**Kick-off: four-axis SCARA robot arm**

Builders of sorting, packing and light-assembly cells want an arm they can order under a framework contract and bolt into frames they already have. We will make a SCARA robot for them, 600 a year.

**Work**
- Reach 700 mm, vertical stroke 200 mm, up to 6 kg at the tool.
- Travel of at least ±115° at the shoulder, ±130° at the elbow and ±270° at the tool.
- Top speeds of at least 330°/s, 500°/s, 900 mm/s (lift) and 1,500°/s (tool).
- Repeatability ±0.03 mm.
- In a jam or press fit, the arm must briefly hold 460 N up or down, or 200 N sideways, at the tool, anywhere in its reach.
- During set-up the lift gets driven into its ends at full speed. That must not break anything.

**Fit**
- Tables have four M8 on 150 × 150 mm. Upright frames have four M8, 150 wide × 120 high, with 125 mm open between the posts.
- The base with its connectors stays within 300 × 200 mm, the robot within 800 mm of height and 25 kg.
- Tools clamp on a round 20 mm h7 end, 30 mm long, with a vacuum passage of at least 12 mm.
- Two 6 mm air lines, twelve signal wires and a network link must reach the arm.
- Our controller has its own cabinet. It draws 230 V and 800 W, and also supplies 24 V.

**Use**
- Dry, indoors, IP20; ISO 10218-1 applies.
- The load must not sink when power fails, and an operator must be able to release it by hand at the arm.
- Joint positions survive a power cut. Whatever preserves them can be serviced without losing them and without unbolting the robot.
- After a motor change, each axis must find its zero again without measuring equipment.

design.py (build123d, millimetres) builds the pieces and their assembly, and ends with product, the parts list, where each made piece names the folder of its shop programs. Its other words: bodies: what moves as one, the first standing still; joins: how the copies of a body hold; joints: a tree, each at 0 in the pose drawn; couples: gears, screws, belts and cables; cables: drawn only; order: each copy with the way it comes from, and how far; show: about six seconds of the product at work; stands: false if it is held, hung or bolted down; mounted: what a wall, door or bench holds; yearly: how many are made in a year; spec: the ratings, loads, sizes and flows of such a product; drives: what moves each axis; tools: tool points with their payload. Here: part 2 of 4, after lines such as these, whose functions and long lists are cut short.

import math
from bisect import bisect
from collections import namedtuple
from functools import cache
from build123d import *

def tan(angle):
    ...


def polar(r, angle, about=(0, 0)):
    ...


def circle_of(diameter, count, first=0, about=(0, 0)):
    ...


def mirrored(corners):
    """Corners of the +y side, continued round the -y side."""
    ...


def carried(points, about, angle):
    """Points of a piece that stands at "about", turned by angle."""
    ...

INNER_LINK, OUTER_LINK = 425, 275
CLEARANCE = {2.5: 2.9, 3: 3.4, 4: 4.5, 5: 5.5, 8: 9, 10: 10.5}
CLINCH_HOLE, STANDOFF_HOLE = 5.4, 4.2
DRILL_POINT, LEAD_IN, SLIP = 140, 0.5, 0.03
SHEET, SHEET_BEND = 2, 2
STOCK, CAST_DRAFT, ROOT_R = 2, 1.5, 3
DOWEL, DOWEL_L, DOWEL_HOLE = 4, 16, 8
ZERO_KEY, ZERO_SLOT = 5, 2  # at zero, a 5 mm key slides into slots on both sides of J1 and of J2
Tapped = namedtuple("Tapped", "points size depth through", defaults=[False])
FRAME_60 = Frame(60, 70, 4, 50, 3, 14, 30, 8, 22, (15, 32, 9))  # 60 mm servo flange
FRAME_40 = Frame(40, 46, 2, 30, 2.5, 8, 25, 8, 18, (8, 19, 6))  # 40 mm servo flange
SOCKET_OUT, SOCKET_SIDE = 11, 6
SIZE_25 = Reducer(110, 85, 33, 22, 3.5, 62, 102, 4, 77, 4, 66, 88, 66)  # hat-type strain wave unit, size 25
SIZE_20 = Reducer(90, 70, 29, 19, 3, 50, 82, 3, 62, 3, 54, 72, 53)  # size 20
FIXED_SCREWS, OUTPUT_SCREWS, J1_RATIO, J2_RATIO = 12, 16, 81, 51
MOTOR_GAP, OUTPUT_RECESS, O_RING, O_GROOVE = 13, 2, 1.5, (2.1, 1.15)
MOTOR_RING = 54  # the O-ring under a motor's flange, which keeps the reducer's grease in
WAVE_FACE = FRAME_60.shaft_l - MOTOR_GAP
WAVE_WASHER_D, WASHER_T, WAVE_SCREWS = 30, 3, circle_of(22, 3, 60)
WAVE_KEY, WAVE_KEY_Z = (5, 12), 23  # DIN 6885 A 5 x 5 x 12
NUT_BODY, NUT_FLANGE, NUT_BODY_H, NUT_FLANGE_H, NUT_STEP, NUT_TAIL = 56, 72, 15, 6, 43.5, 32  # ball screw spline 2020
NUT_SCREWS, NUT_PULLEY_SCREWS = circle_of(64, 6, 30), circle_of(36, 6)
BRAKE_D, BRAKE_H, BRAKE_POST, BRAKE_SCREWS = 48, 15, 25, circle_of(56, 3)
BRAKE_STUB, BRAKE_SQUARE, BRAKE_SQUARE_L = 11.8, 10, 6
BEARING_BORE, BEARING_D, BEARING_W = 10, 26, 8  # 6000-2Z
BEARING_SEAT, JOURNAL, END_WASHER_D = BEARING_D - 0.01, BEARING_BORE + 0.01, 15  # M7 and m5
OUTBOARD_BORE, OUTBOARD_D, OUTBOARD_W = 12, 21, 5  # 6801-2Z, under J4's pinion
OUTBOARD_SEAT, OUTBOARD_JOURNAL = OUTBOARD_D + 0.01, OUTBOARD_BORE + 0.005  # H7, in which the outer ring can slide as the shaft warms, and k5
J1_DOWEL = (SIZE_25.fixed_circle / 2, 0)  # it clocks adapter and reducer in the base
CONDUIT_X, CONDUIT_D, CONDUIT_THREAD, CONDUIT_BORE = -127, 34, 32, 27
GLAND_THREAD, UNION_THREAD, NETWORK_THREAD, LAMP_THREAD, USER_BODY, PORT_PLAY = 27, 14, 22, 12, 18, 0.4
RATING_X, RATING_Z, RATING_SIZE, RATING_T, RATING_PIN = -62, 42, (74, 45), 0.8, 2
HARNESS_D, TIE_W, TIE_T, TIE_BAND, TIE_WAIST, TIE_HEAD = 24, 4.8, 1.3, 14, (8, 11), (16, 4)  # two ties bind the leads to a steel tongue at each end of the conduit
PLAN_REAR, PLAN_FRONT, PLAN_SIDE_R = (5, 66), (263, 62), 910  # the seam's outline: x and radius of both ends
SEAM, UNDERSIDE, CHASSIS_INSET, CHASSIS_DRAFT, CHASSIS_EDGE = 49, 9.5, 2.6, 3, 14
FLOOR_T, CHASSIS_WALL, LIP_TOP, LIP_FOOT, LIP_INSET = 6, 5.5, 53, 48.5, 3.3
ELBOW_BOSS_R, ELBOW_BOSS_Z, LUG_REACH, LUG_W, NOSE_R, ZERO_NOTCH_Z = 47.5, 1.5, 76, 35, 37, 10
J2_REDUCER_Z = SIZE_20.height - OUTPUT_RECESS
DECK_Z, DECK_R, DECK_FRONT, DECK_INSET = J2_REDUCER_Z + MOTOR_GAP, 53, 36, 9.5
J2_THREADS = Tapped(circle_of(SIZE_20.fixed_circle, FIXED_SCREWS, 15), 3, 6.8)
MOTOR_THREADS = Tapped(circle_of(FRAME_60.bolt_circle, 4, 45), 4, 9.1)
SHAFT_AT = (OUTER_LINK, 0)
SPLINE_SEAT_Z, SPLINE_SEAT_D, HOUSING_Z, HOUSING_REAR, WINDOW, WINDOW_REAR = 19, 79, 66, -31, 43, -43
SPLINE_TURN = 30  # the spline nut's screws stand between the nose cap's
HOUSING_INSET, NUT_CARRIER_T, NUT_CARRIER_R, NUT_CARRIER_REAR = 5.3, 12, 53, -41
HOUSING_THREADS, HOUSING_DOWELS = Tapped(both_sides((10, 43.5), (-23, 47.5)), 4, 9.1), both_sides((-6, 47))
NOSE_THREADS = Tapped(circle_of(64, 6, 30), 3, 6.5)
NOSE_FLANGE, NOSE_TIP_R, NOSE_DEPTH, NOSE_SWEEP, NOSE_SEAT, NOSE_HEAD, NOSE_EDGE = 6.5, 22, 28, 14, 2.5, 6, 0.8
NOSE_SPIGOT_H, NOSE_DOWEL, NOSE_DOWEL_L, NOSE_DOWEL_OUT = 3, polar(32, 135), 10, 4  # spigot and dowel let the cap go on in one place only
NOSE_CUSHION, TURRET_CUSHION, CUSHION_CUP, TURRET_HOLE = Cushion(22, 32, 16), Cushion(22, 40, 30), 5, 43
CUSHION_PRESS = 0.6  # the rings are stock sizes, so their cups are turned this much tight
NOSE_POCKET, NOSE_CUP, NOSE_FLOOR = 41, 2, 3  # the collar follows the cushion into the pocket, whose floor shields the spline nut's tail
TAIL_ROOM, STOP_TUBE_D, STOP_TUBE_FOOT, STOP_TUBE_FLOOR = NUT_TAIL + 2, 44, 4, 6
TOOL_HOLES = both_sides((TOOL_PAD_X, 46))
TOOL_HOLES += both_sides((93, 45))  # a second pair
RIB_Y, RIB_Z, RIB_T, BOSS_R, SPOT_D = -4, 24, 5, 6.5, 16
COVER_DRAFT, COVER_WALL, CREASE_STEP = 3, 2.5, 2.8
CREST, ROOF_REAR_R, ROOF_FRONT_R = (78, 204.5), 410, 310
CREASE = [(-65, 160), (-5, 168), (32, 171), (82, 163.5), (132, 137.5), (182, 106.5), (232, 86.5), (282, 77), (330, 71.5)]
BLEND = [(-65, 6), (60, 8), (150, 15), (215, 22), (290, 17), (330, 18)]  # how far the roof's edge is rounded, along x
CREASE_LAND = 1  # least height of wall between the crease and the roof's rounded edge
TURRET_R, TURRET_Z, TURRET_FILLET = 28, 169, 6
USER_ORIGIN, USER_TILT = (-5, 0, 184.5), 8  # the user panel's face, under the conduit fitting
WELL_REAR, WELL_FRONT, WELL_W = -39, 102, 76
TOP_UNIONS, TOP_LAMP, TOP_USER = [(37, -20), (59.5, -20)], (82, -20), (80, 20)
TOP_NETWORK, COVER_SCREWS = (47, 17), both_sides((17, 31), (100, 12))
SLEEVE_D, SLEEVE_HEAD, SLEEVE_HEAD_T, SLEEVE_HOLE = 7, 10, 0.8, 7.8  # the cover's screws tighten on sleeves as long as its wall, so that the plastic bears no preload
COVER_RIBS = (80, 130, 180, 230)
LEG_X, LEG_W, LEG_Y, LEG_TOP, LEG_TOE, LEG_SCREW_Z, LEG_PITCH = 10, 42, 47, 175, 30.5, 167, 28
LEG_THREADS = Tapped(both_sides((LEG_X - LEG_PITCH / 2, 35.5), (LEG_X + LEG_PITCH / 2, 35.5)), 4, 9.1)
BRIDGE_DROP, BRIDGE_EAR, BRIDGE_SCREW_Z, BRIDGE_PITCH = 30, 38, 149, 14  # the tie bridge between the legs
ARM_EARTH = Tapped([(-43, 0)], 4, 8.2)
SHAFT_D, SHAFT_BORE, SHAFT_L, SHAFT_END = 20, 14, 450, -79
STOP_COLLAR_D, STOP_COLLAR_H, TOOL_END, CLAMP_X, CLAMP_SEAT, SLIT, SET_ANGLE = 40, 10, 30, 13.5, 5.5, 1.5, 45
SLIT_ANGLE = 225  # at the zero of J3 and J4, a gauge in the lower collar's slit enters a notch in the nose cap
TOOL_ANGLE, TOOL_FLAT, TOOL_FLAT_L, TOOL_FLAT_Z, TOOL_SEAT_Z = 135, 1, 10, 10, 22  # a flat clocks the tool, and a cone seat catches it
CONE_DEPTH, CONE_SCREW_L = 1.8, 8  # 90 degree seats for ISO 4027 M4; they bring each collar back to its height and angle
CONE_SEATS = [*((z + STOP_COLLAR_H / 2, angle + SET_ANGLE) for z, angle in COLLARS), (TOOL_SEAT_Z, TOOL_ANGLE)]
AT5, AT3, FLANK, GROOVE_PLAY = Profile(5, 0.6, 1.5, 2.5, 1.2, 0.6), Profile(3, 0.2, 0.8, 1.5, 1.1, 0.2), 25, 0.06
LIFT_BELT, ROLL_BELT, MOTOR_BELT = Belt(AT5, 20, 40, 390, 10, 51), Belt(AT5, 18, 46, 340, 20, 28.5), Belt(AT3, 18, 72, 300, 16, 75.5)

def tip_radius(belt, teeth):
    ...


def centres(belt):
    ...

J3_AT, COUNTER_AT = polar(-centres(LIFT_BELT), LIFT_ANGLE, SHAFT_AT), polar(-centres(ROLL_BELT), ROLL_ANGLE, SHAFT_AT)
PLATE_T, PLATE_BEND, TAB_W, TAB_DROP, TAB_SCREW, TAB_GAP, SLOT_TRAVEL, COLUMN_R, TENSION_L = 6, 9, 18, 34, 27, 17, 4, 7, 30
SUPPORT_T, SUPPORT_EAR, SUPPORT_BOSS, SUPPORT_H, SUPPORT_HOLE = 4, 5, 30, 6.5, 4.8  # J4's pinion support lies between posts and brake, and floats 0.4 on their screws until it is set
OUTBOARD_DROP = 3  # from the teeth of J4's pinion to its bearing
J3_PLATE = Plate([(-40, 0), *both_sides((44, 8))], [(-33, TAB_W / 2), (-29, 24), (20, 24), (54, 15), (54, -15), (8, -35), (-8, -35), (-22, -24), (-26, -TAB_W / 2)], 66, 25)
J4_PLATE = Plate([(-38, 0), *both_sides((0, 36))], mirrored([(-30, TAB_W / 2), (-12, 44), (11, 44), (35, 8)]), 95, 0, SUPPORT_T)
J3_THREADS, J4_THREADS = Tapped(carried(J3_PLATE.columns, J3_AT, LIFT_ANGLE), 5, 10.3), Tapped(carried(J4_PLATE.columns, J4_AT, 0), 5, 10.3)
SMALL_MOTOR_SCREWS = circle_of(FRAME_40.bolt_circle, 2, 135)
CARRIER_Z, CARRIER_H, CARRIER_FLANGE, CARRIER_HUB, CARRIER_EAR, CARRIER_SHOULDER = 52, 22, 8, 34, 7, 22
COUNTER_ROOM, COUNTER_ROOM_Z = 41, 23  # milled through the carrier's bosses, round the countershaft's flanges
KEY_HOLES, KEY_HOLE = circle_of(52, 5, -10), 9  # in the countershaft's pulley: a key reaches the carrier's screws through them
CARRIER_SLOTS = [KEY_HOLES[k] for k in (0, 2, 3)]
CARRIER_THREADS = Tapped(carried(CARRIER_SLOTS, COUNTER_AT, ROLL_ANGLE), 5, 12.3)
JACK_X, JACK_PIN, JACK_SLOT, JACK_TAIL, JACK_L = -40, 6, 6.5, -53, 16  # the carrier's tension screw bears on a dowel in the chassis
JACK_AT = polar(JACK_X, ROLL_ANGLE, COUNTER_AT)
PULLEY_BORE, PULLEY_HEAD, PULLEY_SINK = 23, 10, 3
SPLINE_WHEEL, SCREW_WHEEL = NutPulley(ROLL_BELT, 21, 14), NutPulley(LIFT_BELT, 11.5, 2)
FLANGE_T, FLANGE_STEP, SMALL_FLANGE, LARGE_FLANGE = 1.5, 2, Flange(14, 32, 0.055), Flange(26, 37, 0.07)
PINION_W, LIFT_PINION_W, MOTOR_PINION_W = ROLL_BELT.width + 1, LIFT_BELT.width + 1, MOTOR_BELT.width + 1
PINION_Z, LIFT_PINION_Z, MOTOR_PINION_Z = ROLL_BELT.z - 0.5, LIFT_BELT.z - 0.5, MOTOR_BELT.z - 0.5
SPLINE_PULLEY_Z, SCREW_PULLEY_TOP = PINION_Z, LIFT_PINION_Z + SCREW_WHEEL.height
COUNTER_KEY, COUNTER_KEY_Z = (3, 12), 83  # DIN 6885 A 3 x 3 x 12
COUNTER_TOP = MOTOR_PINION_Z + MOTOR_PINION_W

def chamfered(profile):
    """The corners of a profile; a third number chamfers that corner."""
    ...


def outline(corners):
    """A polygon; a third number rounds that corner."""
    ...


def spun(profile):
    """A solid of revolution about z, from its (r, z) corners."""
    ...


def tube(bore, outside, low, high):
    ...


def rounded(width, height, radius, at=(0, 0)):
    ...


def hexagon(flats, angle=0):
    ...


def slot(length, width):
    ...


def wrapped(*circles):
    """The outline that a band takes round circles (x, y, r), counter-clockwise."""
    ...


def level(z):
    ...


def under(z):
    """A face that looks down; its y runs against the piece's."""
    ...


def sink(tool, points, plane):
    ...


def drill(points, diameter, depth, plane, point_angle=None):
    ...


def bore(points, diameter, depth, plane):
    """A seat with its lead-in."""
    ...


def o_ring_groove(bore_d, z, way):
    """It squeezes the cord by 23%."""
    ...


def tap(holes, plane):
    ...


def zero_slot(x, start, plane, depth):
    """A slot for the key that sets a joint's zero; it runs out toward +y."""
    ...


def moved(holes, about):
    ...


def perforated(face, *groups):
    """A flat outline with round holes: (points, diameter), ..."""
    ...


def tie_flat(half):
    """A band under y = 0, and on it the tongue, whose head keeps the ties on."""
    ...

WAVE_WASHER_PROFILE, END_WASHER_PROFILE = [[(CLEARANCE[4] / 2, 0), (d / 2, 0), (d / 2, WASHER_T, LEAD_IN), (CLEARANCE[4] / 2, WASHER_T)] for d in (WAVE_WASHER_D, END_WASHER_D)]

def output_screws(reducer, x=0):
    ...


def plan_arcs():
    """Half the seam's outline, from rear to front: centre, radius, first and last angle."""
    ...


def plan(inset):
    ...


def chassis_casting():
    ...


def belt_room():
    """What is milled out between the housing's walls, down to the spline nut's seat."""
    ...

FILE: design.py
def deck_outline():
    """What is milled flat round the J2 motor."""
    with BuildSketch() as sketch:
        add(plan(DECK_INSET))
        add(outline(mirrored([(DECK_R + 12, 80), (-80, 80)])), mode=Mode.INTERSECT)
        fillet(sketch.vertices().group_by(Axis.X)[-1], 10)
    return sketch.face()


def make_chassis():
    with BuildPart() as chassis:
        add(chassis_casting())
        split(bisect_by=Plane.XY)
        extrude(level(HOUSING_Z) * rounded(2 * (5 - HOUSING_REAR) + 40, 160, 1, (OUTER_LINK + 20, 0)), 2 * STOCK, mode=Mode.SUBTRACT)
        extrude(outline(mirrored([(2 * LUG_REACH, 80), (-80, 80)])), ELBOW_BOSS_Z, mode=Mode.SUBTRACT)
        with BuildSketch(level(LIP_FOOT)):
            add(plan(-5))
            add(plan(LIP_INSET), mode=Mode.SUBTRACT)
        extrude(amount=HOUSING_Z - LIP_FOOT, mode=Mode.SUBTRACT)
        with BuildSketch(level(LIP_TOP)):
            add(plan(-5))
            add(housing_outline(), mode=Mode.SUBTRACT)
            add(behind_housing(CHASSIS_INSET + CHASSIS_WALL + 1), mode=Mode.SUBTRACT)
        extrude(amount=HOUSING_Z - LIP_TOP, mode=Mode.SUBTRACT)
        extrude(level(DECK_Z) * deck_outline(), 2 * STOCK, mode=Mode.SUBTRACT)
        bore([(0, 0)], SIZE_20.outside, J2_REDUCER_Z - ELBOW_BOSS_Z, under(ELBOW_BOSS_Z))
        bore([(0, 0)], FRAME_60.spigot, MOTOR_GAP, level(DECK_Z))
        o_ring_groove(MOTOR_RING, DECK_Z, -1)
        tap(J2_THREADS, under(J2_REDUCER_Z))
        for holes in (MOTOR_THREADS, LEG_THREADS, ARM_EARTH):
            tap(holes, level(DECK_Z))
        for holes, plate in ((J3_THREADS, J3_PLATE), (J4_THREADS, J4_PLATE)):
            drill(holes.points, 3 * COLUMN_R, 2 * STOCK, level(plate.z + 2 * STOCK))
            tap(holes, level(plate.z))
        drill([*CARRIER_THREADS.points, JACK_AT], SPOT_D, 2 * STOCK, level(CARRIER_Z + 2 * STOCK))
        drill([COUNTER_AT], COUNTER_ROOM, CARRIER_Z - COUNTER_ROOM_Z, level(CARRIER_Z))
        tap(CARRIER_THREADS, level(CARRIER_Z))
        drill([JACK_AT], JACK_PIN, DOWEL_HOLE + 1, level(CARRIER_Z), DRILL_POINT)
        zero_slot(0, SIZE_20.outside / 2 - ZERO_KEY, under(0), ZERO_NOTCH_Z)
        extrude(level(SPLINE_SEAT_Z) * belt_room(), HOUSING_Z - SPLINE_SEAT_Z, mode=Mode.SUBTRACT)
        for face in (level(SPLINE_SEAT_Z), under(0)):
            bore([SHAFT_AT], NUT_BODY, SPLINE_SEAT_Z / 2, face)
        drill(carried(NUT_SCREWS, SHAFT_AT, SPLINE_TURN), 4, SPLINE_SEAT_Z, level(SPLINE_SEAT_Z))
        tap(moved(NOSE_THREADS, SHAFT_AT), under(0))
        drill([(OUTER_LINK + NOSE_DOWEL[0], -NOSE_DOWEL[1])], DOWEL, NOSE_DOWEL_L - NOSE_DOWEL_OUT + 1, under(0), DRILL_POINT)
        drill(TOOL_HOLES, 4, FLOOR_T + 2, under(UNDERSIDE - 1))
        tap(moved(HOUSING_THREADS, SHAFT_AT), level(HOUSING_Z))
        drill(carried(HOUSING_DOWELS, SHAFT_AT, 0), DOWEL, DOWEL_HOLE, level(HOUSING_Z), DRILL_POINT)
    return chassis.part


def housing_outline():
    """What stays standing above the rim."""
    with BuildSketch() as sketch:
        add(plan(HOUSING_INSET))
        add(outline(mirrored([(OUTER_LINK + 60, 80), (OUTER_LINK + HOUSING_REAR - 1, 80)])), mode=Mode.INTERSECT)
    return sketch.face()


def behind_housing(inset):
    with BuildSketch() as sketch:
        add(plan(inset))
        add(outline(mirrored([(OUTER_LINK + HOUSING_REAR - 11, 80), (-80, 80)])), mode=Mode.INTERSECT)
    return sketch.face()


NOSE_COVE = [(NOSE_TIP_R + NOSE_SWEEP, -NOSE_FLANGE), (NOSE_TIP_R, -NOSE_FLANGE - NOSE_SWEEP)]


def nose_profile(*cove):
    """The spigot enters the spline nut's bore. The cushion's foot is pressed into a shallow cup at the bottom of the pocket in the tip."""
    spigot, pocket, floor = (NUT_BODY - SLIP) / 2, NOSE_POCKET / 2, NOSE_CUSHION.length - NOSE_DEPTH
    cup, hole = (NOSE_CUSHION.outside - CUSHION_PRESS) / 2, NOSE_CUSHION.bore / 2
    return [(TAIL_ROOM / 2, NOSE_SPIGOT_H, LEAD_IN), (spigot, NOSE_SPIGOT_H, LEAD_IN), (spigot, 0), (NOSE_R, 0), (NOSE_R, -NOSE_FLANGE, NOSE_EDGE), *cove,
            (NOSE_TIP_R, -NOSE_DEPTH, LEAD_IN), (pocket, -NOSE_DEPTH, 0.3), (pocket, floor - NOSE_CUP), (cup, floor - NOSE_CUP, LEAD_IN), (cup, floor),
            (hole, floor), (hole, floor + NOSE_FLOOR), (TAIL_ROOM / 2, floor + NOSE_FLOOR)]


def make_nose_cap():
    with BuildPart() as nose:
        with BuildSketch(Plane.XZ) as section:
            add(outline(chamfered(nose_profile((NOSE_TIP_R, -NOSE_FLANGE)))))
            fillet(section.vertices().sort_by_distance((NOSE_TIP_R, -NOSE_FLANGE, 0))[0], NOSE_SWEEP)
        revolve(axis=Axis.Z)
        drill(NOSE_THREADS.points, CLEARANCE[3], NOSE_SEAT, Plane.XY)
        drill(NOSE_THREADS.points, NOSE_HEAD, NOSE_SWEEP, level(-NOSE_SEAT))
        drill([NOSE_DOWEL], DOWEL + SLIP, NOSE_DOWEL_OUT + 1, Plane.XY, DRILL_POINT)
        extrude(radial(SLIT_ANGLE, NOSE_TIP_R + 1, -NOSE_DEPTH) * rounded(2 * SLIT, SLIT, 0.1), -4, mode=Mode.SUBTRACT)
    return nose.part


def between(table, x):
    k = min(max(bisect(table, (x,)), 1), len(table) - 1)
    (x0, y0), (x1, y1) = table[k - 1], table[k]
    return y0 + (y1 - y0) * (x - x0) / (x1 - x0)


def roof(x, wall):
    radius = ROOF_REAR_R if x < CREST[0] else ROOF_FRONT_R
    return CREST[1] - radius + math.sqrt((radius - wall) ** 2 - (x - CREST[0]) ** 2)


def cover_section(centre, radius, angle, wall, crease):
    """Points up the cover's wall at one place on its outline: seam, both edges of the crease, and the blend into the roof."""
    def side(z, step=0):
        return Vector(*polar(radius - wall - step - (z - SEAM) * tan(COVER_DRAFT), angle, centre), z)

    def top(inward):
        x, y = polar(-inward, angle, (corner.X, corner.Y))
        return Vector(x, y, roof(x, wall))

    ledge = eave = SEAM
    for _ in range(12):
        ledge, eave = between(crease, side(ledge).X) - 0.5 * wall, roof(side(eave, CREASE_STEP).X, wall)
    corner = side(eave, CREASE_STEP)
    blend = between(BLEND, corner.X) - 0.6 * wall
    low, high = side(max(eave - blend, ledge + 1.4 + CREASE_LAND), CREASE_STEP), top(blend / (top(1) - corner).length)
    arc = [(low * (1 - t) ** 2 + corner * 1.6 * t * (1 - t) + high * t * t) / (1 - 0.4 * t * (1 - t)) for t in (0, 0.25, 0.5, 0.75, 1)]
    return [side(SEAM), side(ledge - 1.4), side(ledge + 1.4, CREASE_STEP), *arc]


def cover_skin(wall):
    """Drafted walls with the crease, blended into the arched roof."""
    crease = [(p.X, p.Y) for p in Edge.make_spline([Vector(*p) for p in CREASE]).positions([k / 200 for k in range(201)])]
    places = [(c, r, a0 + (a1 - a0) * k / n) for (c, r, a0, a1), n in zip(plan_arcs(), (7, 14, 7)) for k in range(n)]
    sections = [cover_section(*place, wall, crease) for place in [*places, (*plan_arcs()[2][:2], 0)]]
    run = [sum((b[0] - a[0]).length for a, b in zip(sections[:k], sections[1:])) for k in range(len(sections))]
    faces, rims = [], []
    for side in (1, -1):
        lines = []
        for row in zip(*sections):
            points = [Vector(p.X, side * p.Y, p.Z) for p in row]
            ends = [Vector(0, side * (row[1] - row[0]).length / run[1], 0), Vector(0, -side * (row[-1] - row[-2]).length / (run[-1] - run[-2]), 0)]
            lines.append(Edge.make_spline(points, ends, parameters=run, scale=False))
        faces += [Face.make_surface_from_curves(a, b) for a, b in zip(lines, lines[1:4])] + Shell.make_loft([Wire([e]) for e in lines[3:]]).faces()
        rims.append((lines[0], lines[-1]))
    seams, eaves = zip(*rims)
    return Solid(Shell([*faces, Face.make_surface_from_curves(*eaves), Face(Wire(seams))])).fix()


USER_FACE = Plane(USER_ORIGIN, x_dir=(1, 0, tan(USER_TILT)), z_dir=(-tan(USER_TILT), 0, 1))


def well(wall):
    """The recess for the user panel, or with wall its underside."""
    low = USER_ORIGIN[2] - 10
    with BuildPart() as pit:
        with BuildSketch(level(low)):
            with Locations((WELL_REAR + WELL_W / 2, 0)):
                Circle(WELL_W / 2 + wall)
            add(outline(mirrored([(WELL_FRONT + wall, WELL_W / 2 + wall, 12 + wall), (WELL_REAR + WELL_W / 2, WELL_W / 2 + wall)])))
        extrude(amount=CREST[1] + 5 - low, taper=-1.5)
        split(bisect_by=USER_FACE.offset(COVER_WALL - wall))
    return pit.part


@cache
def cover_body(wall):
    """The cover's outside, or with wall its room."""
    with BuildPart() as body:
        add(cover_skin(wall))
        top, low = TURRET_Z - wall, SEAM + 30
        add(Pos(*SHAFT_AT) * spun([(0, low), (TURRET_R - wall + (TURRET_Z - low) * tan(COVER_DRAFT), low), (TURRET_R - wall + wall * tan(COVER_DRAFT), top), (0, top)]))
        fillet(body.faces().filter_by(GeomType.CONE).edges().filter_by(GeomType.BSPLINE), TURRET_FILLET + wall)
        add(well(wall), mode=Mode.SUBTRACT)
        for x in COVER_RIBS * bool(wall):  # ribs that stand on the chassis' rim
            (_, y0), r = plan_arcs()[1][:2]
            y = y0 + math.sqrt(r * r - (x - plan_arcs()[1][0][0]) ** 2) - COVER_WALL
            for side in (1, -1):
                loft([level(LIP_TOP) * rounded(1.2, 6, 0.5, (x, side * (y + 0.4))), level(between(CREASE, x) + 5) * rounded(2.1, 7.2, 0.5, (x, side * (y + 0.4)))], mode=Mode.SUBTRACT)
    return body.part


def cover_openings():
    """Window over the user panel, screw holes and the shaft's hole."""
    low = USER_ORIGIN[2] - 10
    with BuildPart() as openings:
        with BuildSketch(level(low)) as window:
            with Locations((USER_ORIGIN[0] - 3.5, 0)):
                Circle(27)
            add(rounded(66, 64, 6, (54, 0)))
            add(rounded(30, 30, 2, (20, 0)))
            fillet([v for v in window.vertices() if abs(abs(v.Y) - 15) < 0.1], 2)
            with Locations(*[tuple(USER_FACE.from_local_coords((u, v, COVER_WALL / 2)))[:2] for u, v in COVER_SCREWS]):
                Circle(SLEEVE_HOLE / 2)
        extrude(amount=CREST[1] + 5 - low)
        add(Pos(*SHAFT_AT) * tube(0, TURRET_HOLE, TURRET_Z - 2 * COVER_WALL, TURRET_Z + 1))
    return openings.part


def make_cover():
    with BuildPart() as cover:
        add(cover_body(0))
        add(cover_body(COVER_WALL), mode=Mode.SUBTRACT)
        add(cover_openings(), mode=Mode.SUBTRACT)
    return cover.part


def bend_section(start, t, r, length):
    """A right-angle bend that begins at x = start in a sheet from y = -t to 0, and its flange down to -length."""
    with BuildSketch() as sketch:
        add(outline([(start - 1, 0), (start + r + t, 0, r + t), (start + r + t, -length), (start + r, -length), (start + r, -t, r), (start - 1, -t)]))
    return sketch.face()


USER_HALF = LEG_Y - SHEET_BEND  # where the user panel's bends begin
USER_OUTLINE = [(108, USER_HALF, 6), (-12, USER_HALF), (-35, 16, 10)]
USER_FLANGE = [(-7, 0), (-7, 27, 4), (40, 33, 4), (98, 14, 3), (98, 0)]  # along the panel, and down from its face
USER_FLANGE_HOLES = [(p.X, -p.Z) for p in (USER_FACE.to_local_coords(Vector(LEG_X + s * LEG_PITCH / 2, 0, LEG_SCREW_Z)) for s in (-1, 1))]
USER_PORTS = [([(0, 0)], CONDUIT_THREAD + PORT_PLAY), ([*TOP_UNIONS, TOP_USER], UNION_THREAD + PORT_PLAY), ([TOP_LAMP], LAMP_THREAD + PORT_PLAY),
              ([TOP_NETWORK], NETWORK_THREAD + PORT_PLAY)]


def make_user_panel():
    with BuildPart() as flange:
        extrude(Plane.YZ * bend_section(USER_HALF, SHEET, SHEET_BEND, 40), 120, both=True)
        extrude(Plane((0, 0, 0), x_dir=(1, 0, 0), z_dir=(0, 1, 0)) * perforated(outline(USER_FLANGE), (USER_FLANGE_HOLES, CLEARANCE[4])), 2 * LEG_Y, mode=Mode.INTERSECT)
    with BuildPart() as panel:
        extrude(perforated(outline(mirrored(USER_OUTLINE)), *USER_PORTS), -SHEET)
        add(flange.part)
        mirror(flange.part, Plane.XZ)
        drill(COVER_SCREWS, CLINCH_HOLE, SHEET, Plane.XY)
    return panel.part


LEG_H = LEG_TOP - DECK_Z
LEG_FOOT_HOLES = [(s * LEG_PITCH / 2, LEG_Y - LEG_THREADS.points[0][1]) for s in (-1, 1)]  # along the leg, and in from its back
LEG_NUTS = [(s * LEG_PITCH / 2, LEG_SCREW_Z - DECK_Z) for s in (-1, 1)]

LEG_BRIDGE_HOLES = [(s * BRIDGE_PITCH / 2, BRIDGE_SCREW_Z - DECK_Z) for s in (-1, 1)]


def leg_web():
    """The upright face."""
    return outline([(-LEG_W / 2, 0), (LEG_W / 2, 0), (LEG_W / 2, LEG_H, 4), (-LEG_W / 2, LEG_H, 4)])


def make_panel_leg():
    """Its back is the plane y = 0, its foot points to -y."""
    with BuildPart() as leg:
        extrude(Plane.YZ * outline([(0, LEG_H), (0, 0, SHEET + SHEET_BEND), (LEG_TOE - LEG_Y, 0), (LEG_TOE - LEG_Y, SHEET), (-SHEET, SHEET, SHEET_BEND), (-SHEET, LEG_H)]), LEG_W, both=True)
        extrude(Plane.XZ * leg_web(), LEG_Y, mode=Mode.INTERSECT)
        drill([(x, -y) for x, y in LEG_FOOT_HOLES], CLEARANCE[4], SHEET, level(SHEET))
        drill(LEG_NUTS, CLINCH_HOLE, SHEET, Plane.XZ.offset(SHEET))
        drill(LEG_BRIDGE_HOLES, CLEARANCE[4], SHEET, Plane.XZ.offset(SHEET))
    return leg.part


BRIDGE_FACE = Plane(USER_FACE.from_local_coords((-HARNESS_D / 2 - SHEET, 0, -BRIDGE_DROP)), x_dir=(0, 1, 0), z_dir=USER_FACE.x_dir)
BRIDGE_HALF = LEG_Y - SHEET
BRIDGE_NUTS = [(p.Y, p.Z) for p in (BRIDGE_FACE.to_local_coords(Vector(LEG_X + s * BRIDGE_PITCH / 2, 0, BRIDGE_SCREW_Z)) for s in (-1, 1))]  # along the tongue, and along an ear


def bridge_ears():
    """The inner face of each ear, with the places of its nuts."""
    return [(Plane((side * (BRIDGE_HALF - SHEET), 0, 0), x_dir=(0, -side, 0), z_dir=(-side, 0, 0)), [(-side * y, z) for y, z in BRIDGE_NUTS]) for side in (1, -1)]

def make_tie_bridge():
    """Its back is the plane z = 0; the ears lie between the legs."""
    corner = BRIDGE_HALF - SHEET - SHEET_BEND
    with BuildPart() as ear:
        extrude(Plane((0, 0, 0), x_dir=(1, 0, 0), z_dir=(0, 1, 0)) * bend_section(corner, SHEET, SHEET_BEND, BRIDGE_EAR), -TIE_BAND)
        fillet(ear.edges().filter_by(Axis.X).group_by(Axis.Z)[-1], 2)
    with BuildPart() as bridge:
        extrude(tie_flat(BRIDGE_HALF) & rounded(2 * corner, 4 * TIE_BAND, 1), SHEET)
        add(ear.part)
        mirror(ear.part, Plane.YZ)
        for face, nuts in bridge_ears():
            drill(nuts, CLINCH_HOLE, SHEET, face)
    return bridge.part


# ================================================================ lift and roll drives
def nut_carrier_outline():
    with BuildSketch() as sketch:
        with Locations((PLAN_FRONT[0] - OUTER_LINK, 0)):
            Circle(NUT_CARRIER_R)
        add(outline(mirrored([(60, 60), (NUT_CARRIER_REAR, 60)])), mode=Mode.INTERSECT)
        fillet(sketch.vertices().group_by(Axis.X)[0], 6)
    return sketch.face()


def make_nut_carrier():
    with BuildPart() as carrier:
        extrude(nut_carrier_outline(), NUT_CARRIER_T)
        top = level(NUT_CARRIER_T)
        bore([(0, 0)], NUT_BODY, NUT_CARRIER_T, top)
        drill(NUT_SCREWS, 4, NUT_CARRIER_T, top)
        drill(HOUSING_THREADS.points, CLEARANCE[4], NUT_CARRIER_T, top)
        drill(HOUSING_DOWELS, DOWEL + SLIP, NUT_CARRIER_T, top)
    return carrier.part


SCREW_NUT_Z = HOUSING_Z + NUT_CARRIER_T
STOP_TUBE_H = TURRET_Z - TURRET_CUSHION.length - SCREW_NUT_Z - NUT_FLANGE_H  # up to the cushion's seat
STOP_TUBE_CUP = TURRET_CUSHION.outside - CUSHION_PRESS
STOP_TUBE_PROFILE = [
    (NUT_STEP / 2 + 1.25, 0), (NUT_FLANGE / 2, 0), (NUT_FLANGE / 2, STOP_TUBE_FOOT, LEAD_IN), (STOP_TUBE_D / 2 + 2, STOP_TUBE_FOOT), (STOP_TUBE_D / 2, STOP_TUBE_FOOT + 2),
    (STOP_TUBE_D / 2, STOP_TUBE_H + CUSHION_CUP, 0.3), (STOP_TUBE_CUP / 2, STOP_TUBE_H + CUSHION_CUP, LEAD_IN), (STOP_TUBE_CUP / 2, STOP_TUBE_H),
    (TURRET_CUSHION.bore / 2, STOP_TUBE_H), (TURRET_CUSHION.bore / 2, STOP_TUBE_H - STOP_TUBE_FLOOR), (TAIL_ROOM / 2, STOP_TUBE_H - STOP_TUBE_FLOOR), (TAIL_ROOM / 2, 1),
    (NUT_STEP / 2 + 1.25, 1)]


def make_stop_tube():
    """It stands on the screw nut's fixed flange, and leads the upper collar's blow past the cover."""
    with BuildPart() as part:
        add(spun(STOP_TUBE_PROFILE))
        drill(NUT_SCREWS, CLEARANCE[4], STOP_TUBE_FOOT, level(STOP_TUBE_FOOT))
    return part.part


def carrier_outline():
    front, left, right = [(x, y, CARRIER_EAR) for x, y in CARRIER_SLOTS]
    hub = (0, 0, CARRIER_HUB / 2 + 1.5)
    return wrapped(front, hub, left, *[(JACK_TAIL + 3, y, 3) for y in (4, -4)], right, hub)


JACK_FACE = Plane((JACK_TAIL, 0, CARRIER_FLANGE / 2), x_dir=(0, 0, 1), z_dir=(-1, 0, 0))
CARRIER_OPENINGS = [*((at, CLEARANCE[5]) for at in CARRIER_SLOTS), ((JACK_X, 0), JACK_SLOT)]


def make_counter_carrier():
    with BuildPart() as carrier:
        extrude(carrier_outline(), CARRIER_FLANGE)
        add(tube(0, CARRIER_HUB, 0, CARRIER_H))
        drill([(0, 0)], CARRIER_SHOULDER, CARRIER_H, level(CARRIER_H))
        for face in (level(CARRIER_H), under(0)):
            bore([(0, 0)], BEARING_SEAT, BEARING_W, face)
        with BuildSketch():
            for at, width in CARRIER_OPENINGS:
                with Locations(at):
                    SlotCenterToCenter(SLOT_TRAVEL, width)
        extrude(amount=CARRIER_FLANGE, mode=Mode.SUBTRACT)
        drill([(0, 0)], 4, JACK_X - JACK_TAIL, JACK_FACE)
    return carrier.part


def plate_tab(plate):
    """Where the tension tab's bend begins."""
    return plate.columns[0][0] - TAB_GAP


def plate_flat(plate, tab):
    """The motor plate's flat face, which runs on behind to x = tab."""
    with BuildSketch() as sketch:
        add(outline([(tab, TAB_W / 2), *((x, y, 5) for x, y in plate.corners), (tab, -TAB_W / 2)]))
        Circle(FRAME_40.spigot / 2 + 0.1, mode=Mode.SUBTRACT)
        with Locations(*plate.columns):
            SlotCenterToCenter(SLOT_TRAVEL, CLEARANCE[5], mode=Mode.SUBTRACT)
    return sketch.face()


def tab_face(plate):
    return Plane((plate_tab(plate) - PLATE_BEND - PLATE_T, 0, PLATE_T - TAB_SCREW), x_dir=(0, 0, 1), z_dir=(-1, 0, 0))


def plate_threads(plate):
    return SMALL_MOTOR_SCREWS + carried(BRAKE_SCREWS, (0, 0), plate.brake_angle)


def brake_drop(plate):
    """From a motor's plate to its brake's underside."""
    return BRAKE_POST + plate.support + BRAKE_H


def motor_plate(plate):
    with BuildPart() as part:
        extrude(plate_flat(plate, plate_tab(plate)), PLATE_T)
        extrude(Plane((0, 0, PLATE_T), x_dir=(-1, 0, 0), z_dir=(0, 1, 0)) * bend_section(-plate_tab(plate), PLATE_T, PLATE_BEND, TAB_DROP), TAB_W / 2, both=True)
        drill(plate_threads(plate), 4, PLATE_T, level(PLATE_T))
        drill([(0, 0)], 4, PLATE_T, tab_face(plate))
    return part.part


def make_j3_motor_plate():
    return motor_plate(J3_PLATE)


def make_j4_motor_plate():
    return motor_plate(J4_PLATE)


def support_outline():
    return wrapped(*[(x, y, SUPPORT_EAR) for x, y in BRAKE_SCREWS])


def make_pinion_support():
    """It holds the outboard bearing of J4's pinion, close under the belt. The motor's own bearings locate the shaft, so the seat has no shoulder."""
    with BuildPart() as support:
        extrude(support_outline(), SUPPORT_T)
        add(tube(0, SUPPORT_BOSS, 0, SUPPORT_H))
        bore([(0, 0)], OUTBOARD_SEAT, SUPPORT_H, level(SUPPORT_H))
        drill(BRAKE_SCREWS, SUPPORT_HOLE, SUPPORT_T, level(SUPPORT_T))
    return support.part


def tooth_width(belt, above_tip):
    return belt.profile.tip + 2 * above_tip * tan(FLANK)


def flank_point(belt, teeth, height):
    """A point on the +y flank of the groove that lies on +x, so high over the floor's corner."""
    root = tip_radius(belt, teeth) - belt.profile.height
    corner = math.sqrt(root**2 - ((belt.profile.tip + GROOVE_PLAY) / 2) ** 2)
    return corner + height, (tooth_width(belt, height) + GROOVE_PLAY) / 2


def toothed(belt, teeth):
    """The section of an AT pulley: each groove is the belt's own tooth, with 50 degrees between its flanks, and the tips are rounded."""
    tip, height = tip_radius(belt, teeth), belt.profile.height
    with BuildSketch() as section:
        Circle(tip)
        with PolarLocations(0, teeth):
            add(outline(mirrored([flank_point(belt, teeth, h) for h in (height + 0.2, 0)])), mode=Mode.SUBTRACT)
        Circle(tip - height)
        fillet([v for v in section.vertices() if math.hypot(v.X, v.Y) > tip - height / 2], belt.profile.edge)
    return section.face()


def cut_teeth(belt, teeth, low, high):
    with BuildSketch(level(low), mode=Mode.PRIVATE) as grooves:
        Circle(tip_radius(belt, teeth) + 1)
        add(toothed(belt, teeth), mode=Mode.SUBTRACT)
    extrude(grooves.sketch, high - low, mode=Mode.SUBTRACT)


def nut_pulley_profile(wheel):
    """z = 0 is the face that takes the nut's step."""
    r, (_, height, recess) = tip_radius(wheel.belt, wheel.belt.large), wheel
    return [(PULLEY_BORE / 2, recess), (NUT_STEP / 2, recess), (NUT_STEP / 2, 0, LEAD_IN), (r, 0), (r, height), (PULLEY_BORE / 2, height)]


def nut_pulley(wheel):
    belt, height, _ = wheel
    with BuildPart() as pulley:
        add(spun(nut_pulley_profile(wheel)))
        cut_teeth(belt, belt.large, 0, height)
        drill(NUT_PULLEY_SCREWS, CLEARANCE[5], height, level(height))
        drill(NUT_PULLEY_SCREWS, PULLEY_HEAD, PULLEY_SINK, level(height))
    return pulley.part


def make_spline_pulley():
    return nut_pulley(SPLINE_WHEEL)


def make_screw_pulley():
    return nut_pulley(SCREW_WHEEL)


def flanged(belt, flange, above=FLANGE_STEP, below=FLANGE_STEP):
    """The outside of a small pulley, teeth from z = 0, with the steps that its flanges are pressed on."""
    step, tip, width = (flange.bore + flange.press) / 2, tip_radius(belt, belt.small), belt.width + 1
    return [(step, -below, 0.2), (step, 0), (tip, 0), (tip, width), (step, width), (step, width + above, 0.3)]


SET_SCREW_ANGLES = (-45, 45)
OUTBOARD_Z = -OUTBOARD_DROP - OUTBOARD_W  # the bearing's underside, on J4's pinion
OUTBOARD_PROFILE = [(BRAKE_STUB / 2, OUTBOARD_Z - 2 * LEAD_IN), (OUTBOARD_JOURNAL / 2, OUTBOARD_Z - LEAD_IN), (OUTBOARD_JOURNAL / 2, -OUTBOARD_DROP)]
SHAFT_STOP = 6  # the hole in the shoulder on which a motor's shaft ends in its pulley
MotorPulley = namedtuple("MotorPulley", "belt flange plate set_screw set_screw_l")
LIFT_PULLEY, ROLL_PULLEY = MotorPulley(LIFT_BELT, LARGE_FLANGE, J3_PLATE, 4, 10), MotorPulley(MOTOR_BELT, SMALL_FLANGE, J4_PLATE, 3, 3)


def radial(angle, radius, z):
    """A face that looks outward from the z axis."""
    return Plane((*polar(radius, angle), z), x_dir=(0, 0, 1), z_dir=(*polar(1, angle), 0))


def motor_pulley_profile(pulley):
    """A blind bore takes the motor's shaft, as far as a shoulder; below it, a stub reaches through the brake's disc. J4's stub begins with the outboard bearing's journal."""
    plate, top, bore_r = pulley.plate.z - pulley.belt.z + 0.5, pulley.belt.width + 1 + FLANGE_STEP, FRAME_40.shaft / 2
    end, floor = plate - brake_drop(pulley.plate) + 1, plate + PLATE_T - FRAME_40.shaft_l
    neck = OUTBOARD_PROFILE if pulley.plate.support else [(BRAKE_STUB / 2, -FLANGE_STEP)]
    return [(0, end), (BRAKE_STUB / 2, end, LEAD_IN), *neck, *flanged(pulley.belt, pulley.flange, below=-neck[-1][1]),
            (bore_r, top, LEAD_IN), (bore_r, floor), (SHAFT_STOP / 2, floor), (SHAFT_STOP / 2, floor - 1), (0, floor - 1 - SHAFT_STOP / 2 / tan(DRILL_POINT / 2))]


def set_screw_faces(pulley):
    return [radial(angle, tip_radius(pulley.belt, pulley.belt.small), (pulley.belt.width + 1) / 2) for angle in SET_SCREW_ANGLES]


def motor_pulley(pulley):
    belt, profile = pulley.belt, motor_pulley_profile(pulley)
    with BuildPart() as part:
        add(spun(profile))
        cut_teeth(belt, belt.small, 0, belt.width + 1)
        with BuildSketch(level(profile[0][1])):  # the square that drives the brake's disc
            Circle(BRAKE_STUB)
            Rectangle(BRAKE_SQUARE, BRAKE_SQUARE, mode=Mode.SUBTRACT)
        extrude(amount=BRAKE_SQUARE_L, mode=Mode.SUBTRACT)
        for face in set_screw_faces(pulley):
            drill([(0, 0)], pulley.set_screw, tip_radius(belt, belt.small) - 3, face)
    return part.part


def make_j3_motor_pulley():
    return motor_pulley(LIFT_PULLEY)


def make_j4_motor_pulley():
    return motor_pulley(ROLL_PULLEY)


COUNTERSHAFT_END = COUNTER_TOP - 1 - PINION_Z
COUNTERSHAFT_PROFILE = [(0, -FLANGE_STEP), *flanged(ROLL_BELT, SMALL_FLANGE, CARRIER_Z - PINION_Z - PINION_W),
                        (JOURNAL / 2, CARRIER_Z - PINION_Z), (JOURNAL / 2, COUNTERSHAFT_END, LEAD_IN), (0, COUNTERSHAFT_END)]
COUNTERSHAFT_THREAD = Tapped([(0, 0)], 4, 9.2)


def key_seat(shaft, key, z):
    """The floor of a DIN 6885 keyway on the +x side."""
    return radial(0, shaft / 2 - 0.6 * key[0], z)


def make_countershaft():
    with BuildPart() as shaft:
        add(spun(COUNTERSHAFT_PROFILE))
        cut_teeth(ROLL_BELT, ROLL_BELT.small, 0, PINION_W)
        extrude(key_seat(BEARING_BORE, COUNTER_KEY, COUNTER_KEY_Z - PINION_Z) * slot(*COUNTER_KEY[::-1]), COUNTER_KEY[0], mode=Mode.SUBTRACT)
        tap(COUNTERSHAFT_THREAD, level(COUNTERSHAFT_END))
    return shaft.part


COUNTER_PULLEY_H, COUNTER_PULLEY_R = COUNTER_TOP - CARRIER_Z - CARRIER_H, tip_radius(MOTOR_BELT, MOTOR_BELT.large)
COUNTER_PULLEY_HUB, COUNTER_KEYWAY = COUNTER_PULLEY_H - MOTOR_PINION_W, BEARING_BORE / 2 + 1.4
COUNTER_PULLEY_PROFILE = [(BEARING_BORE / 2 + 0.01, 0, LEAD_IN), (7.5, 0, 0.3), (7.5, COUNTER_PULLEY_HUB), (COUNTER_PULLEY_R, COUNTER_PULLEY_HUB),
                          (COUNTER_PULLEY_R, COUNTER_PULLEY_H), (BEARING_BORE / 2 + 0.01, COUNTER_PULLEY_H)]


def make_counter_pulley():
    with BuildPart() as pulley:
        add(spun(COUNTER_PULLEY_PROFILE))
        cut_teeth(MOTOR_BELT, MOTOR_BELT.large, COUNTER_PULLEY_HUB, COUNTER_PULLEY_H)
        drill(KEY_HOLES, KEY_HOLE, COUNTER_PULLEY_H, level(COUNTER_PULLEY_H))
        extrude(outline(mirrored([(COUNTER_KEYWAY, COUNTER_KEY[0] / 2), (0, COUNTER_KEY[0] / 2)])), COUNTER_PULLEY_H, mode=Mode.SUBTRACT)
    return pulley.part


def ring_profile(bore_d, outside, height, edge=0.3):
    return [(bore_d / 2, 0, 0.3), (outside / 2, 0, edge), (outside / 2, height), (bore_d / 2, height)]


SMALL_FLANGE_PROFILE, LARGE_FLANGE_PROFILE = [ring_profile(flange.bore, flange.outside, FLANGE_T, 0.8) for flange in (SMALL_FLANGE, LARGE_FLANGE)]
SPACER_PROFILE = ring_profile(BEARING_BORE + 0.2, 14, CARRIER_H - 2 * BEARING_W)
STOP_COLLAR_PROFILE = [(SHAFT_D / 2, 0, LEAD_IN), (STOP_COLLAR_D / 2, 0, LEAD_IN), (STOP_COLLAR_D / 2, STOP_COLLAR_H, LEAD_IN), (SHAFT_D / 2, STOP_COLLAR_H, LEAD_IN)]


def turned(profile):
    with BuildPart() as part:
        revolve(Plane.XZ * outline(chamfered(profile)), Axis.Z)
    return part.part


def make_small_flange():
    return turned(SMALL_FLANGE_PROFILE)


def make_large_flange():
    return turned(LARGE_FLANGE_PROFILE)


def make_end_washer():
    return turned(END_WASHER_PROFILE)


def make_bearing_spacer():
    return turned(SPACER_PROFILE)


CLAMP_FACE, CLAMP_HEAD = Plane((CLAMP_X, -CLAMP_SEAT, STOP_COLLAR_H / 2), x_dir=(1, 0, 0), z_dir=(0, -1, 0)), 8


def make_stop_collar():
    with BuildPart() as collar:
        add(spun(STOP_COLLAR_PROFILE))
        drill([(0, 0)], CLAMP_HEAD, STOP_COLLAR_D / 2, CLAMP_FACE.offset(STOP_COLLAR_D / 2))
        drill([(0, 0)], CLEARANCE[4], CLAMP_SEAT, CLAMP_FACE)
        drill([(0, 0)], 4, STOP_COLLAR_D, CLAMP_FACE)
        drill([(0, 0)], 4, STOP_COLLAR_D / 2 - 5, radial(SET_ANGLE, STOP_COLLAR_D / 2, STOP_COLLAR_H / 2))
        extrude(outline(mirrored([(STOP_COLLAR_D, SLIT / 2), (0, SLIT / 2)])), STOP_COLLAR_H, mode=Mode.SUBTRACT)
    return collar.part


# ================================================================ bought: drives
def motor_bolts(frame):
    return circle_of(frame.bolt_circle, frame.bolts, 45)


def motor_socket(frame, side, z):
    """Where a lead enters its keyed plug, on the motor's -x side."""
    return (-frame.side / 2 - SOCKET_OUT, side * SOCKET_SIDE, z)


def socket_z(side, length):
    return side * 9.5 - length


def corner_reliefs(frame, length):
    """They let a driver reach the flange's screws."""
    for x, y in circle_of(frame.bolt_circle, 4, 45):
        extrude(level(-frame.flange) * rounded(20, 20, 4.2, (x + math.copysign(5.8, x), y + math.copysign(5.8, y))), -length - frame.encoder, mode=Mode.SUBTRACT)


def plug(frame, side, z):
    x, y, _ = motor_socket(frame, side, z)
    extrude(Plane.YZ.offset(x) * rounded(11, 14, 2, (y, z)), SOCKET_OUT + 1)
    extrude(Plane.YZ.offset(x + 2) * rounded(5, 3, 0.5, (y, z + 7)), SOCKET_OUT - 4)


def motor_bearings(frame, length):
    return [-2 - frame.bearing[2], 2 - length]


def motor_housing(frame, length):
    """The flange's face is z = 0, the shaft points to +z."""
    (bore_d, outside, width), room = frame.bearing, frame.side / 2 - 3.5
    front, rear = motor_bearings(frame, length)
    with BuildPart() as housing:
        extrude(rounded(frame.side, frame.side, frame.side / 10 - 1), -length)
        add(spun([(0, 0), ((frame.spigot - SLIP) / 2, 0), ((frame.spigot - SLIP) / 2, frame.spigot_h, LEAD_IN), (0, frame.spigot_h)]))
        add(tube(0, frame.side * 1.34, -length, frame.spigot_h), mode=Mode.INTERSECT)
        corner_reliefs(frame, length)
        plug(frame, 1, socket_z(1, length))
        drill(motor_bolts(frame), CLEARANCE[4], frame.flange, Plane.XY)
        add(tube(0, bore_d + 0.1, -length, frame.spigot_h), mode=Mode.SUBTRACT)
        add(tube(0, outside, rear, front + width), mode=Mode.SUBTRACT)
        add(tube(0, 2 * room, rear + width + 1, front - 1), mode=Mode.SUBTRACT)
    return housing.part


def motor_stator(frame, length):
    front, rear = motor_bearings(frame, length)
    low, high, room, gap = rear + frame.bearing[2] + 2, front - 2, frame.side / 2 - 3.5, frame.side / 4 + 0.4
    return turned([(gap, low + 5), (gap + 2, low + 5), (gap + 2, low, 1), (room - 1.5, low, 1), (room - 1.5, low + 5), (room, low + 5),
                   (room, high - 5), (room - 1.5, high - 5), (room - 1.5, high, 1), (gap + 2, high, 1), (gap + 2, high - 5), (gap, high - 5)])


def motor_rotor(frame, length):
    front, rear = motor_bearings(frame, length)
    low, journal, collar, magnets = rear + frame.bearing[2], frame.bearing[0] / 2 - 0.01, frame.bearing[0] / 2 + 1.5, frame.side / 4
    with BuildPart() as rotor:
        add(spun([(0, -length - 8), (frame.side / 4, -length - 8), (frame.side / 4, -length - 6), (3, -length - 6), (3, -length), (journal, -length), (journal, low),
                  (collar, low), (collar, low + 7), (magnets, low + 7), (magnets, front - 7), (collar, front - 7), (collar, front), (journal, front),
                  (journal, frame.spigot_h), (frame.shaft / 2 - 0.012, frame.spigot_h), (frame.shaft / 2 - 0.012, frame.shaft_l, LEAD_IN), (0, frame.shaft_l)]))
        if frame is FRAME_60:
            extrude(key_seat(frame.shaft, WAVE_KEY, WAVE_KEY_Z) * slot(*WAVE_KEY[::-1]), WAVE_KEY[0], mode=Mode.SUBTRACT)
            drill([(0, 0)], 4, 12, level(frame.shaft_l))
        for angle in SET_SCREW_ANGLES * (frame is FRAME_40):  # flats for the set screws
            extrude(radial(angle, frame.shaft / 2 - 0.5, frame.shaft_l - 10) * rounded(20.2, 8, 0.1), 1, mode=Mode.SUBTRACT)
    return rotor.part


def motor_encoder(frame, length):
    """Its cap; the code disc on the rotor runs inside."""
    with BuildPart() as cap:
        extrude(level(-length) * rounded(frame.side - 2, frame.side - 2, 4), -frame.encoder)
        fillet(cap.faces().sort_by(Axis.Z)[0].edges(), 2)
        corner_reliefs(frame, length)
        plug(frame, -1, socket_z(-1, length))
        add(tube(0, frame.side / 2 + 6, -length - 9, -length), mode=Mode.SUBTRACT)
    return cap.part


def motor_bearing(frame):
    bore_d, outside, width = frame.bearing
    return turned([(bore_d / 2, 0), (bore_d / 2 + 2, 0), (bore_d / 2 + 2, 0.5), (outside / 2 - 2, 0.5), (outside / 2 - 2, 0), (outside / 2, 0), (outside / 2, width),
                   (outside / 2 - 2, width), (outside / 2 - 2, width - 0.5), (bore_d / 2 + 2, width - 0.5), (bore_d / 2 + 2, width), (bore_d / 2, width)])


def fixed_screws(reducer):
    return circle_of(reducer.fixed_circle, FIXED_SCREWS, 15)


def raceway(reducer, play=0.0):
    """The crossed rollers' track; the flexspline's flange lies on z = 0, the output is above."""
    r, z, half = reducer.output / 2 + 0.8, reducer.flange + (reducer.ring - reducer.flange - 4) / 2 + 0.5, reducer.outside / 34 + play
    return spun([(r - half, z), (r, z - half), (r + half, z), (r, z + half)])


def flexspline(reducer):
    cup, t = reducer.cup / 2, reducer.flange
    with BuildPart() as part:
        add(spun([(reducer.pilot / 2, 0, LEAD_IN), ((reducer.outside - SLIP) / 2, 0, LEAD_IN), ((reducer.outside - SLIP) / 2, t), (cup, t), (cup, reducer.height - 2),
                  (cup - 0.6, reducer.height - 2), (cup - 0.6, t - 0.6), (reducer.pilot / 2, t - 0.6)]))
        drill(fixed_screws(reducer), CLEARANCE[reducer.fixed_screw], t, level(t))
        if reducer is SIZE_25:
            drill([J1_DOWEL], DOWEL + SLIP, t, level(t))
        o_ring_groove(reducer.flange_ring, 0, 1)
    return part.part


def seal_size(reducer):
    return reducer.output / 2, reducer.output / 2 + reducer.outside / 36, reducer.ring - 4


def bearing_outer(reducer):
    inner, seal, seal_z = seal_size(reducer)
    r = (reducer.outside - SLIP) / 2
    with BuildPart() as ring:
        add(spun([(inner + 1.6, reducer.flange), (r, reducer.flange), (r, reducer.ring, LEAD_IN), (seal, reducer.ring), (seal, seal_z), (inner + 1.6, seal_z)]))
        add(raceway(reducer, 0.03), mode=Mode.SUBTRACT)
        drill(fixed_screws(reducer), CLEARANCE[reducer.fixed_screw], reducer.ring, level(reducer.ring))
    return ring.part


def bearing_inner(reducer):
    with BuildPart() as ring:
        add(tube(reducer.cup + 2, reducer.output - SLIP, reducer.flange + 1, reducer.ring))
        add(raceway(reducer))
    return ring.part


def lip_seal(reducer):
    inner, outer, z = seal_size(reducer)
    return turned([(inner, z + 0.6), (inner + 0.8, z + 0.6), (inner + 1.2, z + 2.8), (outer - 0.9, z + 2.8), (outer - 0.9, z), (outer, z), (outer, z + 3.8), (inner + 0.6, z + 3.8), (inner, z + 1.4)])


def circular_spline(reducer):
    r = (reducer.output - SLIP) / 2
    with BuildPart() as ring:
        add(spun([(reducer.cup / 2 + 0.05, reducer.ring), (r, reducer.ring), (r, reducer.height, LEAD_IN), (reducer.cup / 2 + 0.05, reducer.height)]))
        drill(output_screws(reducer), reducer.output_screw, reducer.height - reducer.ring, level(reducer.height))
        o_ring_groove(reducer.output_ring, reducer.height, -1)
    return ring.part


def wave_generator(reducer):
    hub, cam, top = WAVE_WASHER_D / 2, reducer.cup / 2 - 0.65, reducer.height - 2
    with BuildPart() as wave:
        add(spun([(FRAME_60.shaft / 2, 4, LEAD_IN), (hub, 4, LEAD_IN), (hub, WAVE_FACE - 3), (cam - 1.5, WAVE_FACE - 3), (cam - 1.5, top - 9), (cam, top - 9, LEAD_IN), (cam, top),
                  (hub + 1.5, top), (hub + 1.5, WAVE_FACE), (FRAME_60.shaft / 2, WAVE_FACE)]))
        extrude(outline(mirrored([(FRAME_60.shaft / 2 + 2.3, WAVE_KEY[0] / 2), (0, WAVE_KEY[0] / 2)])), WAVE_FACE, mode=Mode.SUBTRACT)
        drill(WAVE_SCREWS, 3, 10, level(WAVE_FACE))
    return wave.part


def ball_rows(play):
    for z in (-10, 1):
        yield Pos(0, 0, z) * Solid.make_torus(NUT_STEP / 2 + 0.3, 1.8 + play)


def make_nut_bearing():
    """The outer ring of either nut; its flange lies on z = 0."""
    r = (NUT_BODY - SLIP) / 2
    with BuildPart() as ring:
        add(spun([(NUT_STEP / 2 + 0.5, -NUT_BODY_H), (r, -NUT_BODY_H, LEAD_IN), (r, 0), (NUT_FLANGE / 2, 0), (NUT_FLANGE / 2, NUT_FLANGE_H, LEAD_IN), (NUT_STEP / 2 + 0.5, NUT_FLANGE_H)]))
        add(list(ball_rows(0.03)), mode=Mode.SUBTRACT)
        drill(NUT_SCREWS, CLEARANCE[4], NUT_FLANGE_H, level(NUT_FLANGE_H))
    return ring.part


SPLINE_NUT_FACE, SCREW_NUT_FACE = SPLINE_PULLEY_Z + SPLINE_WHEEL.recess - SPLINE_SEAT_Z, SCREW_PULLEY_TOP - SCREW_WHEEL.recess - SCREW_NUT_Z


def ball_nut(face, shoulder, tail):
    bore_r, step = (SHAFT_D + SLIP) / 2, (NUT_STEP - SLIP) / 2
    with BuildPart() as nut:
        add(spun([(bore_r, face, LEAD_IN), (step, face, LEAD_IN), (step, shoulder), (NUT_TAIL / 2, shoulder), (NUT_TAIL / 2, tail, LEAD_IN), (bore_r, tail, LEAD_IN)]))
        add(list(ball_rows(0)))
        drill(NUT_PULLEY_SCREWS, 5, 8, level(face) if face > 0 else under(face))
    return nut.part


def make_spline_nut():
    return ball_nut(SPLINE_NUT_FACE, -NUT_BODY_H, SPLINE_NUT_FACE - 50)


def make_screw_nut():
    return ball_nut(SCREW_NUT_FACE, NUT_FLANGE_H, SCREW_NUT_FACE + 48)


def make_shaft():
    with BuildPart() as shaft:
        add(spun([(SHAFT_BORE / 2, 0, LEAD_IN), (SHAFT_D / 2, 0, LEAD_IN), (SHAFT_D / 2, SHAFT_L, LEAD_IN), (SHAFT_BORE / 2, SHAFT_L, LEAD_IN)]))
        extrude(radial(TOOL_ANGLE, SHAFT_D / 2 - TOOL_FLAT, TOOL_FLAT_Z) * rounded(TOOL_FLAT_L, SHAFT_D, 0.1), 2 * TOOL_FLAT, mode=Mode.SUBTRACT)
        for z, angle in CONE_SEATS:
            sink(spun([(0, 0), (2 * CONE_DEPTH, 2 * CONE_DEPTH), (0, 2 * CONE_DEPTH)]), [(0, 0)], radial(angle, SHAFT_D / 2 - CONE_DEPTH, z))
    return shaft.part


def make_brake():
    """Magnet body, armature and cover plate, with the room of the friction disc between them."""
    with BuildPart() as brake:
        with BuildSketch():
            Circle(BRAKE_D / 2)
            with PolarLocations(BRAKE_D / 2, len(BRAKE_SCREWS)):
                SlotCenterToCenter(2 * (BRAKE_SCREWS[0][0] - BRAKE_D / 2), 9)
            Circle(10, mode=Mode.SUBTRACT)
        extrude(amount=BRAKE_H)
        add(tube(0, BRAKE_D - 6, 2, 5), mode=Mode.SUBTRACT)
        drill(BRAKE_SCREWS, CLEARANCE[4], BRAKE_H, level(BRAKE_H))
    return brake.part


def make_brake_disc():
    with BuildPart() as disc:
        add(tube(0, BRAKE_D - 8, 2.05, 4.95))
        extrude(rounded(BRAKE_SQUARE + 0.1, BRAKE_SQUARE + 0.1, 1), BRAKE_H, mode=Mode.SUBTRACT)
    return disc.part


def timing_belt(belt):
    """The small pulley stands at the origin, the large one on +x."""
    small, large, span = tip_radius(belt, belt.small), tip_radius(belt, belt.large), centres(belt)
    (pitch, _, back, tip, height, _), lean = belt.profile, math.degrees(math.asin((large - small) / span))
    run, foot = math.sqrt(span**2 - (large - small) ** 2), tooth_width(belt, height)
    with BuildPart() as part:
        with BuildSketch():
            add(wrapped((0, 0, small + back), (span, 0, large + back)))
            add(wrapped((0, 0, small), (span, 0, large)), mode=Mode.SUBTRACT)
            for side in (1, -1):
                tooth = outline([(-foot / 2, side * small), (-tip / 2, side * (small - height)), (tip / 2, side * (small - height)), (foot / 2, side * small)])
                add([Rot(0, 0, side * lean) * Pos(s, 0) * tooth for s in range(8, int(run) - 11, pitch)])
        extrude(amount=belt.width)
    return part.part


def key(size):
    with BuildPart() as part:
        extrude(slot(*size[::-1]), size[0])
    return part.part


def o_ring(bore_d):
    with BuildPart() as ring:
        Torus((bore_d + O_RING) / 2, O_RING / 2)
    return ring.part


# ================================================================ bought: fasteners
def cap_screw(size, length):
    """ISO 4762"""
    head, socket = {3: (5.5, 2.5), 4: (7, 3), 5: (8.5, 4), 10: (16, 8)}[size]
    return socket_screw([(size / 2, 0), (head / 2, 0), (head / 2, size, size / 10), (0, size)], size, length, socket)


def button_screw(size, length):
    """ISO 7380"""
    r, h, socket = 0.95 * size, 0.55 * size, {2.5: 1.5, 3: 2, 4: 2.5, 5: 3}[size]
    return socket_screw([(size / 2, 0), (r, 0), (r, 0.15 * h), (0.9 * r, 0.4 * h), (0.68 * r, 0.76 * h), (0.42 * r, h), (0, h)], size, length, socket)


def countersunk_screw(size, length):
    """ISO 10642"""
    return socket_screw([(size / 2, -0.62 * size), (1.12 * size, 0), (0, 0)], size, length, 2)


def set_screw(size, length):
    """ISO 4026"""
    return socket_screw([(size / 2, 0), (0, 0)], size, length, size / 2)


def cone_screw(size, length):
    """ISO 4027"""
    with BuildPart() as screw:
        add(spun([(0, -length), (size / 2, size / 2 - length), (size / 2, 0), (0, 0)]))
        extrude(hexagon(size / 2), -0.6 * size, mode=Mode.SUBTRACT)
    return screw.part


def socket_screw(head, size, length, socket):
    with BuildPart() as screw:
        add(spun([(0, -length), (size / 2, -length, 0.12 * size), *head]))
        extrude(level(head[-1][1]) * hexagon(socket), -0.45 * size, mode=Mode.SUBTRACT)
    return screw.part


def hex_nut(flats, height, thread, angle=0):
    with BuildPart() as nut:
        extrude(hexagon(flats, angle), height)
        add(tube(0, thread, 0, height), mode=Mode.SUBTRACT)
    return nut.part


def tension_screw(length):
    """ISO 4017 M4"""
    with BuildPart() as screw:
        add(spun([(0, -length), (2, -length, 0.48), (2, 0), (0, 0)]))
        extrude(hexagon(7), 2.8)
    return screw.part


def hex_post(size, flats, length, stud):
    with BuildPart() as post:
        extrude(hexagon(flats, 30), length)
        add(spun([(0, -stud), (size / 2, -stud, 0.12 * size), (size / 2, 0), (0, 0)]))
        drill([(0, 0)], size, 14, level(length))
    return post.part


def ring(bore_d, outside, height):
    return turned([(bore_d / 2, 0), (outside / 2, 0), (outside / 2, height), (bore_d / 2, height)])


def make_clinch_nut():
    return turned([(2, -0.9), (CLINCH_HOLE / 2, -0.9), (CLINCH_HOLE / 2, 0), (3.95, 0), (3.95, 2), (2, 2)])


def make_cover_sleeve():
    """It stands on the user panel; its head lies on the cover."""
    bore_r, top = CLEARANCE[4] / 2, COVER_WALL + SLEEVE_HEAD_T
    return turned([(bore_r, 0), (SLEEVE_D / 2, 0, 0.2), (SLEEVE_D / 2, COVER_WALL), (SLEEVE_HEAD / 2, COVER_WALL), (SLEEVE_HEAD / 2, top, 0.2), (bore_r, top)])


def dowel(size, length=DOWEL_L):
    """ISO 2338"""
    return turned([(0, 0), (size / 2, 0, size / 10), (size / 2, length, size / 10), (0, length)])

def make_rating_pin():
    return turned([(0, -5), (RATING_PIN / 2, -5, 0.3), (RATING_PIN / 2, 0), (1.75, 0), (1.6, 0.6), (0.9, 1.2), (0, 1.3)])


# ================================================================ bought: fittings and electrics; each stands on z = 0
FITTING_STUD = 11
